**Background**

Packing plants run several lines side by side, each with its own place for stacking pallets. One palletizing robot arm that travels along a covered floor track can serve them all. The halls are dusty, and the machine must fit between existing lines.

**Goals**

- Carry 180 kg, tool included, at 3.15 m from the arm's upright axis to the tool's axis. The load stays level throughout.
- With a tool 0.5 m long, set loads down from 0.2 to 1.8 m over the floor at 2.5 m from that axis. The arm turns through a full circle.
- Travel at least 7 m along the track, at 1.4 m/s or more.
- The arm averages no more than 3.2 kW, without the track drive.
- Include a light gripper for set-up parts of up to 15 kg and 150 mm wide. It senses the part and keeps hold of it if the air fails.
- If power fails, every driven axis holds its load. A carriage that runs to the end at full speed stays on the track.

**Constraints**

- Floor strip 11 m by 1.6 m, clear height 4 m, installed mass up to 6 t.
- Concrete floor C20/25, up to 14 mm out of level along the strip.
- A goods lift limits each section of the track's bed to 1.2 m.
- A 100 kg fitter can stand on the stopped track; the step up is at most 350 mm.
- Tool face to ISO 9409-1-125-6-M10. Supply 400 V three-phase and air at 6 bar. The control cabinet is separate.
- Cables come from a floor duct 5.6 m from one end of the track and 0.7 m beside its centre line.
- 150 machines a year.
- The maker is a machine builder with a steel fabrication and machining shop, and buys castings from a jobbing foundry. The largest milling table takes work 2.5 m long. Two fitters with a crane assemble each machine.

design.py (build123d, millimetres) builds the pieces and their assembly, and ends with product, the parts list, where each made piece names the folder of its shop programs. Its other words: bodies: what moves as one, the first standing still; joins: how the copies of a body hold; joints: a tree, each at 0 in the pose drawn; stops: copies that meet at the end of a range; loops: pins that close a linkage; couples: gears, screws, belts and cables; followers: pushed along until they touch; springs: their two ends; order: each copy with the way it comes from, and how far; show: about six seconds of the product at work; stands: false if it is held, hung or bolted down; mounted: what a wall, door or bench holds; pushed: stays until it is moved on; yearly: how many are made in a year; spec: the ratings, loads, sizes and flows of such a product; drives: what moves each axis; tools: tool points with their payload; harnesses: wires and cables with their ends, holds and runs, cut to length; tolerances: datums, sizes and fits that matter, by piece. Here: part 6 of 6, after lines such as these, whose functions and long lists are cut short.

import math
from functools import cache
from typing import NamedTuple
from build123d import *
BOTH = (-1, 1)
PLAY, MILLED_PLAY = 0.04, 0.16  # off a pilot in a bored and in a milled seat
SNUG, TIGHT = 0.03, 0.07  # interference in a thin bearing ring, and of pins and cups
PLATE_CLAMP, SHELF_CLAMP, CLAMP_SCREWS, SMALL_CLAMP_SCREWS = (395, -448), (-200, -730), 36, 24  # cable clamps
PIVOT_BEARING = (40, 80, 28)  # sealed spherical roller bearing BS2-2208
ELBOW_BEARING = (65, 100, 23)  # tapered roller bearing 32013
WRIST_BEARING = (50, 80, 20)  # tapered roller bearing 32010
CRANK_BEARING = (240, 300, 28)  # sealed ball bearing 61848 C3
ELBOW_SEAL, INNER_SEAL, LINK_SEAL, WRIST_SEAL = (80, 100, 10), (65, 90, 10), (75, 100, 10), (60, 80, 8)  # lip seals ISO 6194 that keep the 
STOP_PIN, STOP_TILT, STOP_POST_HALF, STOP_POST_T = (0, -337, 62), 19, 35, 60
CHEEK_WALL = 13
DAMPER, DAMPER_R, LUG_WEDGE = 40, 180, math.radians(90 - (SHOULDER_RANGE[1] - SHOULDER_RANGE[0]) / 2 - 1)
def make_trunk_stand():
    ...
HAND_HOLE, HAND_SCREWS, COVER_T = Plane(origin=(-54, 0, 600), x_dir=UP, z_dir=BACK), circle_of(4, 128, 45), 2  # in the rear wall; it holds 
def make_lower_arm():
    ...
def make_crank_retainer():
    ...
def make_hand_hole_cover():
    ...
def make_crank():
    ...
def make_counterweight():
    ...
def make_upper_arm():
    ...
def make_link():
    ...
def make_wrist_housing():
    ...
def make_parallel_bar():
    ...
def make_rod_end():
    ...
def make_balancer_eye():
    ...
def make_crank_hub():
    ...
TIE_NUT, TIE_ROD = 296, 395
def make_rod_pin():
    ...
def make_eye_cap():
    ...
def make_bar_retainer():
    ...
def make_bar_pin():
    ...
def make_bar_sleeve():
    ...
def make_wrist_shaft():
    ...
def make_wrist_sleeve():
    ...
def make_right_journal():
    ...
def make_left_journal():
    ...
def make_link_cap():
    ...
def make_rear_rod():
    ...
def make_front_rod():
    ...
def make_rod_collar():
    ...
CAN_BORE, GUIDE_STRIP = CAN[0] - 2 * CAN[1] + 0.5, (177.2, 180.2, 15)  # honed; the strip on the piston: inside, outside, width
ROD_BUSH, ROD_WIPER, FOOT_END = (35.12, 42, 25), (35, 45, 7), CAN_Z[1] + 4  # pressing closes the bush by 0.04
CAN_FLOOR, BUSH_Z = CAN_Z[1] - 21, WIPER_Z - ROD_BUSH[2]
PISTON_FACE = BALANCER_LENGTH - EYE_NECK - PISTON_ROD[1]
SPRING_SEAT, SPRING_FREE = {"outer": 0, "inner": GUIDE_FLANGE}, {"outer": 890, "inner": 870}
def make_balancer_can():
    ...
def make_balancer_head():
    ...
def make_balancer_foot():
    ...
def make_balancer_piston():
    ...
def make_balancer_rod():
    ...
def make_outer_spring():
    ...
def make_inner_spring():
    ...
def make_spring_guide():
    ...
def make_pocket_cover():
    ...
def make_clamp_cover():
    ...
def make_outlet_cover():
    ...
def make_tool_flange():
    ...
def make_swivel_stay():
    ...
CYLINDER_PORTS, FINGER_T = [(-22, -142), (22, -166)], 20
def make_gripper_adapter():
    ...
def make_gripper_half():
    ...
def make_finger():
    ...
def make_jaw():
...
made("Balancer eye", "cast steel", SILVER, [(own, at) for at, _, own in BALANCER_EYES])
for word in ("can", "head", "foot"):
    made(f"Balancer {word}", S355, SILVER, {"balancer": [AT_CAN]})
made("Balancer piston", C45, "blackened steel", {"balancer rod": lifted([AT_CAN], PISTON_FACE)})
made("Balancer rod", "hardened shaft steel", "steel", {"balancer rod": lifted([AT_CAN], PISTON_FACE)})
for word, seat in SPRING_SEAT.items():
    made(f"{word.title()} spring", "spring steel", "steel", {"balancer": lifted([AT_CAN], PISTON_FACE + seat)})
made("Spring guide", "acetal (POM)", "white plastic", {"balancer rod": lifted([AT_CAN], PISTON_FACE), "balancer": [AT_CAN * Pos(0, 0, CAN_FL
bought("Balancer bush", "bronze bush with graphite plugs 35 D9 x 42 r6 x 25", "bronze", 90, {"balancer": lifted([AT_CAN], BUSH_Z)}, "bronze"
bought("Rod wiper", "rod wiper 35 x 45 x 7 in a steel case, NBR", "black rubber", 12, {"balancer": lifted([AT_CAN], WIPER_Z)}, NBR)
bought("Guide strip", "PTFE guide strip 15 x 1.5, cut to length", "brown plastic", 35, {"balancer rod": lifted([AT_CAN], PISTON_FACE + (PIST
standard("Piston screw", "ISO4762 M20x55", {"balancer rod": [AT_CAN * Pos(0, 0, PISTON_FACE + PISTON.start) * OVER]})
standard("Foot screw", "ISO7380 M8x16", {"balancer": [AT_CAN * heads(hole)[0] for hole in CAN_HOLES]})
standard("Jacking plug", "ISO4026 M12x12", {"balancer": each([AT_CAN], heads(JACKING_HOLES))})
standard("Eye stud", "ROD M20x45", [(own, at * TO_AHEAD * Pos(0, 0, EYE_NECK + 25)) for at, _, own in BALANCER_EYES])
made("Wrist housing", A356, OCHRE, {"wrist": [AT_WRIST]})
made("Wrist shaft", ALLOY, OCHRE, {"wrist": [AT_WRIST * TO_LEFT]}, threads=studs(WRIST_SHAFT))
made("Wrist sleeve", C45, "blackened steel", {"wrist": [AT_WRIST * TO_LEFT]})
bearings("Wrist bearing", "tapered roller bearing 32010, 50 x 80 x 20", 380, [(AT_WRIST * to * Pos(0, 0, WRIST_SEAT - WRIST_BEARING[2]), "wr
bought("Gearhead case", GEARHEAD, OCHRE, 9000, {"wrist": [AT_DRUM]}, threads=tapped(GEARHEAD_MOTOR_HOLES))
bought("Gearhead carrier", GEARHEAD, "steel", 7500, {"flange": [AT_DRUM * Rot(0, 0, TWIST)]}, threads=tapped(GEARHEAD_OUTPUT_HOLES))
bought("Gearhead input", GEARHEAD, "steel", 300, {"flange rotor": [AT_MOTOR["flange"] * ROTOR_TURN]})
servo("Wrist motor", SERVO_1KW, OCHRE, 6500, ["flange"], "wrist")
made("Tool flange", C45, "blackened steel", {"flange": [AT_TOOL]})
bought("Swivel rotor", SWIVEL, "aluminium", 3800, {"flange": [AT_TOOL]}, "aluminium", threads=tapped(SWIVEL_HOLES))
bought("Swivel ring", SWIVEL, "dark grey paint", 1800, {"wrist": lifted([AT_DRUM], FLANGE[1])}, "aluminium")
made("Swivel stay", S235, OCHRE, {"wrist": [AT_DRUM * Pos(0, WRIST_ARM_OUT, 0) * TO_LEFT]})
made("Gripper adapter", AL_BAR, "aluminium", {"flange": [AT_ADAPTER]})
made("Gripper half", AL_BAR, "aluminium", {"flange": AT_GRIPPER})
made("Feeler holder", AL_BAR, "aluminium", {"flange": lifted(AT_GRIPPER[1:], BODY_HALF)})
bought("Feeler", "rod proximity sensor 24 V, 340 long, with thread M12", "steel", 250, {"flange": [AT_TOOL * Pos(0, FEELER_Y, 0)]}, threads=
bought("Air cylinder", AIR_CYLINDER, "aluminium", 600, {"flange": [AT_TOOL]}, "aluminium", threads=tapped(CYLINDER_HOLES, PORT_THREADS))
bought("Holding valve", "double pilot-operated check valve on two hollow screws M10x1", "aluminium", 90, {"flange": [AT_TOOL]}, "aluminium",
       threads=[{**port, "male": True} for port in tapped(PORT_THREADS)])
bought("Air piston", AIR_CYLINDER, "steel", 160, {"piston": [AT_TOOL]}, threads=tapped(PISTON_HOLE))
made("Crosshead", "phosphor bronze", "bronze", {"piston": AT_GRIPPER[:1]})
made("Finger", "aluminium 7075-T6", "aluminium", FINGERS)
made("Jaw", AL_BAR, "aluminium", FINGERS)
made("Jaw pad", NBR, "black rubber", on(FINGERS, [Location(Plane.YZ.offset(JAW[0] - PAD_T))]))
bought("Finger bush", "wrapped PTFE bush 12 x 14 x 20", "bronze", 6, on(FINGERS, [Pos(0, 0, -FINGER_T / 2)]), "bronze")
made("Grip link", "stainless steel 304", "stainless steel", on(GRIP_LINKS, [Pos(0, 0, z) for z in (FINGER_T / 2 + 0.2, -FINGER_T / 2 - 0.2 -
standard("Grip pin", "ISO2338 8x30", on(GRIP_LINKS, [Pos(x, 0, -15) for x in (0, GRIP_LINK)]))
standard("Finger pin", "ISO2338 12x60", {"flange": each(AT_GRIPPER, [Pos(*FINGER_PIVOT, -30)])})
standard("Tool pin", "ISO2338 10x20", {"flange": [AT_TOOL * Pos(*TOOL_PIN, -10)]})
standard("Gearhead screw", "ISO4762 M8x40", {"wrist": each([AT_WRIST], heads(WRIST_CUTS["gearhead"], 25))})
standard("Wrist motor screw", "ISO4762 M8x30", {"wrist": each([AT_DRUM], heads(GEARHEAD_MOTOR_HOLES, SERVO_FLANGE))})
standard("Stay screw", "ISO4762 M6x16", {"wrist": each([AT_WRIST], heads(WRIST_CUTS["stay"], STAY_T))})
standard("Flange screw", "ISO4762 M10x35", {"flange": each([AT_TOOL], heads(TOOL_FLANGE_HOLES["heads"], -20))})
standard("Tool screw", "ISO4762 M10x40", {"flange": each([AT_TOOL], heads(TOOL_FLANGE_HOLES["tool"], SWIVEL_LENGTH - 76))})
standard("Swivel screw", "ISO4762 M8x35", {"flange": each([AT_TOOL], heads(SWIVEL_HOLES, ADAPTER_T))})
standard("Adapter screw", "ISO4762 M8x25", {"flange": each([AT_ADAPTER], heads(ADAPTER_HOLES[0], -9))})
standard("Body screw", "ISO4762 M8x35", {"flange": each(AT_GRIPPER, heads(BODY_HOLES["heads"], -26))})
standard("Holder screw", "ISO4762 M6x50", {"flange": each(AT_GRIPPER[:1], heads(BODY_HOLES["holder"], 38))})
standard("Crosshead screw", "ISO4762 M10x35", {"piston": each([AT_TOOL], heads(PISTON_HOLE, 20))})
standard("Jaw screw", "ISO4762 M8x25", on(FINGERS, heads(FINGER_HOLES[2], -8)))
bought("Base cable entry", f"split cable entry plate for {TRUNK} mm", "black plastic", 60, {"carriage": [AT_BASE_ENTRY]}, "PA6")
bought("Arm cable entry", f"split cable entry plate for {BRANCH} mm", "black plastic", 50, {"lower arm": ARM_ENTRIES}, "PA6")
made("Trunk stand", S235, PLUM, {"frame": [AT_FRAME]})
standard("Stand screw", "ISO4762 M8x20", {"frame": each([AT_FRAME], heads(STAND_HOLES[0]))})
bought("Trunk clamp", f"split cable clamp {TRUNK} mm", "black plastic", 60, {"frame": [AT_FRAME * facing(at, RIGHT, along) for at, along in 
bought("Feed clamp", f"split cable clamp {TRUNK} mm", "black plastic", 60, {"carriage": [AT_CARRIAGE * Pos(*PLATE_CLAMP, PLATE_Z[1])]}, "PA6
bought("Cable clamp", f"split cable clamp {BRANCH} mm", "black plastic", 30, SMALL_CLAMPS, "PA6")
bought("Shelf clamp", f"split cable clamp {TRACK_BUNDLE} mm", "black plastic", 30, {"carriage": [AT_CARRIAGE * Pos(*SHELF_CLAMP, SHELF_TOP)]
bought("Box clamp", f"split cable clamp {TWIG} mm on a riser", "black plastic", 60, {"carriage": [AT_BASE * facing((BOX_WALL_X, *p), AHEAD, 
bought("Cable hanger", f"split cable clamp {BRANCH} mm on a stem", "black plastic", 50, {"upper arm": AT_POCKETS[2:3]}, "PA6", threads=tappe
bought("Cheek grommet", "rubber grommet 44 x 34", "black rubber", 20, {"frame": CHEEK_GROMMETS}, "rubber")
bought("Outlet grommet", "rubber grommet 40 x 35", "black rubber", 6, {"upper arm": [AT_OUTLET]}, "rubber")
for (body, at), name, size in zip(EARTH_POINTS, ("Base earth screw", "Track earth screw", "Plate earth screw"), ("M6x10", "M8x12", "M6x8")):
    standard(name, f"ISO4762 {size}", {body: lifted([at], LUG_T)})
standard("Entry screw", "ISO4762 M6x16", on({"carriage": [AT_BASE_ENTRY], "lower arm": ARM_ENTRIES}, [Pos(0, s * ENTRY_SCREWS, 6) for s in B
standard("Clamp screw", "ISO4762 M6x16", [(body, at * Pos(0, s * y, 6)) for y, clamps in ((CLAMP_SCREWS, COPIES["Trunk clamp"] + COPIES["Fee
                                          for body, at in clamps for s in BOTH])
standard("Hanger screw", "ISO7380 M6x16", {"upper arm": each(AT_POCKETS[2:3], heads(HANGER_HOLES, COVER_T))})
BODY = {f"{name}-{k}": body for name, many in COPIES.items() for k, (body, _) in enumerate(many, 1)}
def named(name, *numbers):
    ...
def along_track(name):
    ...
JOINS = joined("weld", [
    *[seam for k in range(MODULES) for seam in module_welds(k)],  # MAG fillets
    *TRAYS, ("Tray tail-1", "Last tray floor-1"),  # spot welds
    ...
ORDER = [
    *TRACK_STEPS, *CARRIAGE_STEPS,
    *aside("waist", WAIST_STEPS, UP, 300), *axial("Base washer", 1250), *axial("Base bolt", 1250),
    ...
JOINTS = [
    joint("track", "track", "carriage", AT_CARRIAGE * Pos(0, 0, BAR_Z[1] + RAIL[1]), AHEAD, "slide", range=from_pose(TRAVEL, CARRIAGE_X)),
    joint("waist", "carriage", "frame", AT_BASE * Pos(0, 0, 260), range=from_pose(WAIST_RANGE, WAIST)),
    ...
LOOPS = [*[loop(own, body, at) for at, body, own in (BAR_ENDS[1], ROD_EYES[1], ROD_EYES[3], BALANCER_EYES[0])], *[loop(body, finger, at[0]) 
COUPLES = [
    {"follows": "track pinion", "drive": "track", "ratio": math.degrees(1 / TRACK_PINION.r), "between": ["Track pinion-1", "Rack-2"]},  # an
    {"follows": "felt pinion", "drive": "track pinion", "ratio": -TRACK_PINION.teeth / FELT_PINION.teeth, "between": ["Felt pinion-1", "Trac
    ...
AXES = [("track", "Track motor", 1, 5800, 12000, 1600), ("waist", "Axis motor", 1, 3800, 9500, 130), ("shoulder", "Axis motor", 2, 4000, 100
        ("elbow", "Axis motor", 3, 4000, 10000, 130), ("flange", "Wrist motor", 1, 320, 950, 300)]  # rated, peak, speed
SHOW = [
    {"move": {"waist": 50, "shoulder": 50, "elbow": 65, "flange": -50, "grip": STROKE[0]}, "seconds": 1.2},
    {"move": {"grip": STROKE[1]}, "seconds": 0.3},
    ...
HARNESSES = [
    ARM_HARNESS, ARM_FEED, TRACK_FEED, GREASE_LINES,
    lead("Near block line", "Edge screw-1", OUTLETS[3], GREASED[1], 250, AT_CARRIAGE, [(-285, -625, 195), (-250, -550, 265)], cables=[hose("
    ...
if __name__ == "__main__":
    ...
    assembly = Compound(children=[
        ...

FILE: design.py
        *copies("Oil plug", make_oil_plug()),  # Oil plug
        *copies("Case screw", cap_screw(12, 45)),  # Case screw
        *copies("Shoulder screw", cap_screw(16, 100)),  # Shoulder screw
        *copies("Crank screw", cap_screw(16, 150)),  # Crank screw
        *copies("Motor flange screw", cap_screw(8, 20)),  # Motor flange screw
        *copies("Motor screw", cap_screw(12, 35)),  # Motor screw
        *copies("Lower arm", make_lower_arm()),  # Lower arm
        *copies("Hand hole cover", make_hand_hole_cover()),  # Hand hole cover
        *copies("Hand hole screw", button_screw(6, 12)),  # Hand hole screw
        *copies("Crank", make_crank()),  # Crank
        *copies("Crank hub", make_crank_hub()),  # Crank hub
        *copies("Hub screw", cap_screw(10, 60)),  # Hub screw
        *copies("Hub dowel", pin(10, 40)),  # Hub dowel
        *copies("Crank retainer", make_crank_retainer()),  # Crank retainer
        *copies("Retainer screw", button_screw(5, 12)),  # Retainer screw
        *copies("Counterweight", make_counterweight()),  # Counterweight
        *copies("Parallel bar", make_parallel_bar()),  # Parallel bar
        *copies("Upper arm", make_upper_arm()),  # Upper arm
        *copies("Pocket cover", make_pocket_cover()),  # Pocket cover
        *copies("Clamp cover", make_clamp_cover()),  # Clamp cover
        *copies("Outlet cover", make_outlet_cover()),  # Outlet cover
        *copies("Link", make_link()),  # Link
        *copies("Link cap", make_link_cap()),  # Link cap
        *copies("Right journal", make_right_journal()),  # Right journal
        *copies("Left journal", make_left_journal()),  # Left journal
        *copies("Rear rod", make_rear_rod()),  # Rear rod
        *copies("Front rod", make_front_rod()),  # Front rod
        *copies("Rod end", make_rod_end()),  # Rod end
        *copies("Rod collar", make_rod_collar()),  # Rod collar
        *copies("Rod pin", make_rod_pin()),  # Rod pin
        *copies("Pin screw", set_screw(10, 20)),  # Pin screw
        *copies("Eye cap", make_eye_cap()),  # Eye cap
        *copies("Bar retainer", make_bar_retainer()),  # Bar retainer
        *copies("Bar pin", make_bar_pin()),  # Bar pin
        *copies("Bar sleeve", make_bar_sleeve()),  # Bar sleeve
        *copies("Pivot bearing inner ring", bearing_ring(PIVOT_BEARING, False)),  # Pivot bearing inner ring
        *copies("Pivot bearing outer ring", bearing_ring(PIVOT_BEARING, True)),  # Pivot bearing outer ring
        *copies("Crank bearing inner ring", bearing_ring(CRANK_BEARING, False)),  # Crank bearing inner ring
        *copies("Crank bearing outer ring", bearing_ring(CRANK_BEARING, True)),  # Crank bearing outer ring
        *copies("Elbow bearing inner ring", bearing_ring(ELBOW_BEARING, False)),  # Elbow bearing inner ring
        *copies("Elbow bearing outer ring", bearing_ring(ELBOW_BEARING, True)),  # Elbow bearing outer ring
        *copies("Elbow seal", lip_seal(ELBOW_SEAL)),  # Elbow seal
        *copies("Inner seal", lip_seal(INNER_SEAL)),  # Inner seal
        *copies("Wrist seal", lip_seal(WRIST_SEAL)),  # Wrist seal
        *copies("Link seal", lip_seal(LINK_SEAL)),  # Link seal
        *copies("Grease nipple", make_grease_nipple()),  # Grease nipple
        *copies("Pivot nut", lock_nut(40)),  # Pivot nut
        *copies("Wrist nut", lock_nut(50)),  # Wrist nut
        *copies("Link nut", lock_nut(65)),  # Link nut
        *copies("Ring nut", lock_nut(80)),  # Ring nut
        *copies("Tie rod", pin(20, -TIE_ROD)),  # Tie rod
        *copies("Tie nut", hex_nut(20, 30, 18)),  # Tie nut
        *copies("Damper", buffer(DAMPER)),  # Damper
        *copies("Weight screw", cap_screw(20, 70)),  # Weight screw
        *copies("Cap screw", button_screw(5, 16)),  # Cap screw
        *copies("Cover screw", button_screw(6, 12)),  # Cover screw
        *copies("Balancer eye", make_balancer_eye()),  # Balancer eye
        *copies("Balancer can", make_balancer_can()),  # Balancer can
        *copies("Balancer head", make_balancer_head()),  # Balancer head
        *copies("Balancer foot", make_balancer_foot()),  # Balancer foot
        *copies("Balancer piston", make_balancer_piston()),  # Balancer piston
        *copies("Balancer rod", make_balancer_rod()),  # Balancer rod
        *copies("Outer spring", make_outer_spring()),  # Outer spring
        *copies("Inner spring", make_inner_spring()),  # Inner spring
        *copies("Balancer bush", ring(ROD_BUSH[0], ROD_BUSH[1] + PLAY, ROD_BUSH[2])),  # Balancer bush
        *copies("Rod wiper", lip_seal(ROD_WIPER)),  # Rod wiper
        *copies("Spring guide", make_spring_guide()),  # Spring guide
        *copies("Jacking plug", set_screw(12, 12)),  # Jacking plug
        *copies("Guide strip", ring(*GUIDE_STRIP)),  # Guide strip
        *copies("Piston screw", cap_screw(20, 55)),  # Piston screw
        *copies("Foot screw", button_screw(8, 16)),  # Foot screw
        *copies("Eye stud", pin(20, -45)),  # Eye stud
        *copies("Wrist housing", make_wrist_housing()),  # Wrist housing
        *copies("Wrist shaft", make_wrist_shaft()),  # Wrist shaft
        *copies("Wrist sleeve", make_wrist_sleeve()),  # Wrist sleeve
        *copies("Wrist bearing inner ring", bearing_ring(WRIST_BEARING, False)),  # Wrist bearing inner ring
        *copies("Wrist bearing outer ring", bearing_ring(WRIST_BEARING, True)),  # Wrist bearing outer ring
        *copies("Gearhead case", make_gearhead_case()),  # Gearhead case
        *copies("Gearhead carrier", make_gearhead_carrier()),  # Gearhead carrier
        *copies("Gearhead input", reducer_input(SMALL_SERVO, *GEARHEAD_INPUT)),  # Gearhead input
        *copies("Wrist motor housing", servo_housing(SMALL_SERVO)),  # Wrist motor housing
        *copies("Wrist motor cover", servo_cover(SMALL_SERVO)),  # Wrist motor cover
        *copies("Wrist motor stator", servo_stator(SMALL_SERVO)),  # Wrist motor stator
        *copies("Wrist motor brake", servo_brake(SMALL_SERVO)),  # Wrist motor brake
        *copies("Wrist motor resolver", servo_resolver(SMALL_SERVO)),  # Wrist motor resolver
        *copies("Wrist motor rotor", servo_rotor(SMALL_SERVO)),  # Wrist motor rotor
        *copies("Tool flange", make_tool_flange()),  # Tool flange
        *copies("Swivel rotor", make_swivel_rotor()),  # Swivel rotor
        *copies("Swivel ring", make_swivel_ring()),  # Swivel ring
        *copies("Swivel stay", make_swivel_stay()),  # Swivel stay
        *copies("Gripper adapter", make_gripper_adapter()),  # Gripper adapter
        *copies("Gripper half", make_gripper_half()),  # Gripper half
        *copies("Feeler holder", make_feeler_holder()),  # Feeler holder
        *copies("Feeler", make_feeler()),  # Feeler
        *copies("Air cylinder", make_air_cylinder()),  # Air cylinder
        *copies("Holding valve", make_holding_valve()),  # Holding valve
        *copies("Air piston", make_air_piston()),  # Air piston
        *copies("Crosshead", make_crosshead()),  # Crosshead
        *copies("Finger", make_finger()),  # Finger
        *copies("Jaw", make_jaw()),  # Jaw
        *copies("Jaw pad", make_jaw_pad()),  # Jaw pad
        *copies("Finger bush", ring(12.04, 14 + SNUG, FINGER_T)),  # Finger bush
        *copies("Grip link", make_grip_link()),  # Grip link
        *copies("Grip pin", pin(8, 30)),  # Grip pin
        *copies("Finger pin", pin(12, 60)),  # Finger pin
        *copies("Tool pin", pin(10, 20)),  # Tool pin
        *copies("Gearhead screw", cap_screw(8, 40)),  # Gearhead screw
        *copies("Wrist motor screw", cap_screw(8, 30)),  # Wrist motor screw
        *copies("Stay screw", cap_screw(6, 16)),  # Stay screw
        *copies("Flange screw", cap_screw(10, 35)),  # Flange screw
        *copies("Tool screw", cap_screw(10, 40)),  # Tool screw
        *copies("Swivel screw", cap_screw(8, 35)),  # Swivel screw
        *copies("Adapter screw", cap_screw(8, 25)),  # Adapter screw
        *copies("Body screw", cap_screw(8, 35)),  # Body screw
        *copies("Holder screw", cap_screw(6, 50)),  # Holder screw
        *copies("Crosshead screw", cap_screw(10, 35)),  # Crosshead screw
        *copies("Jaw screw", cap_screw(8, 25)),  # Jaw screw
        *copies("Base cable entry", entry_plate(TRUNK)),  # Base cable entry
        *copies("Arm cable entry", entry_plate(BRANCH)),  # Arm cable entry
        *copies("Trunk stand", make_trunk_stand()),  # Trunk stand
        *copies("Stand screw", cap_screw(8, 20)),  # Stand screw
        *copies("Trunk clamp", cable_clamp(TRUNK, TRUNK_CLAMP_HEIGHT, CLAMP_SCREWS)),  # Trunk clamp
        *copies("Feed clamp", cable_clamp(TRUNK, FEED_CLAMP_HEIGHT, CLAMP_SCREWS)),  # Feed clamp
        *copies("Cable clamp", cable_clamp(BRANCH, SMALL_CLAMP_HEIGHT, SMALL_CLAMP_SCREWS)),  # Cable clamp
        *copies("Shelf clamp", cable_clamp(TRACK_BUNDLE, SMALL_CLAMP_HEIGHT, SMALL_CLAMP_SCREWS)),  # Shelf clamp
        *copies("Box clamp", cable_clamp(TWIG, BOX_CLAMP_HEIGHT, SMALL_CLAMP_SCREWS)),  # Box clamp
        *copies("Cable hanger", make_cable_hanger()),  # Cable hanger
        *copies("Cheek grommet", grommet(44, CHEEK_WALL + 5, 34)),  # Cheek grommet
        *copies("Outlet grommet", grommet(40, COVER_T, 35)),  # Outlet grommet
        *copies("Base earth screw", cap_screw(6, 10)),  # Base earth screw
        *copies("Track earth screw", cap_screw(8, 12)),  # Track earth screw
        *copies("Plate earth screw", cap_screw(6, 8)),  # Plate earth screw
        *copies("Entry screw", cap_screw(6, 16)),  # Entry screw
        *copies("Clamp screw", cap_screw(6, 16)),  # Clamp screw
        *copies("Hanger screw", button_screw(6, 16)),  # Hanger screw
    ])

product = {
    "name": "Palletizing robot arm on a linear track",
    "yearly": 150,
    "pieces": PIECES,
    "bodies": {body: [copy for copy in BODY if BODY[copy] == body] for body in dict.fromkeys(BODY.values())},
    "joins": JOINS,
    "tolerances": {"together": [["Rack", bar] for bar in ("First rack bar", "Rack bar", "Last rack bar")]},
    "joints": JOINTS,
    "loops": LOOPS,
    "stops": [{"joint": "stop post", "at": s * STOP_TILT, "between": ["Stop post-1", "Base-1"]} for s in BOTH],
    "followers": [{"joint": "stop post", "between": ["Stop post-1", *named("Waist buffer")], "pushed": True}],
    "couples": COUPLES,
    "springs": [{"copy": f"{word.title()} spring-1", "from": ["balancer rod", point(AT_CAN, 0, 0, PISTON_FACE + seat)], "to": ["balancer", point(AT_CAN, 0, 0, CAN_FLOOR - seat)]} for word, seat in SPRING_SEAT.items()],
    "drives": [{"joint": axis, "by": [f"{name} stator-{k}", f"{name} rotor-{k}"], "rated": rated, "peak": peak, "speed": speed, "brake": True} for axis, name, k, rated, peak, speed in AXES]
    + [{"joint": "grip", "by": ["Air cylinder-1", "Air piston-1"], "rated": 1700, "peak": 1750, "speed": 100}],
    "tools": [{"on": "Tool flange-1", "at": list(AT_TOOL.position), "payload_kg": 180}],  # the flange's rating; this gripper holds about 20 kg
    "harnesses": HARNESSES,
    "order": ORDER,
    "show": SHOW,
    # A fence round the cell guards arm, crank and pinion; it is left out like the cabinet
    "stands": False,
    "mounted": along_track("Foot pad") + named("Floor anchor"),
    "spec": {"grams": 5_100_000, "volts": 400, "watts": 3200},
}
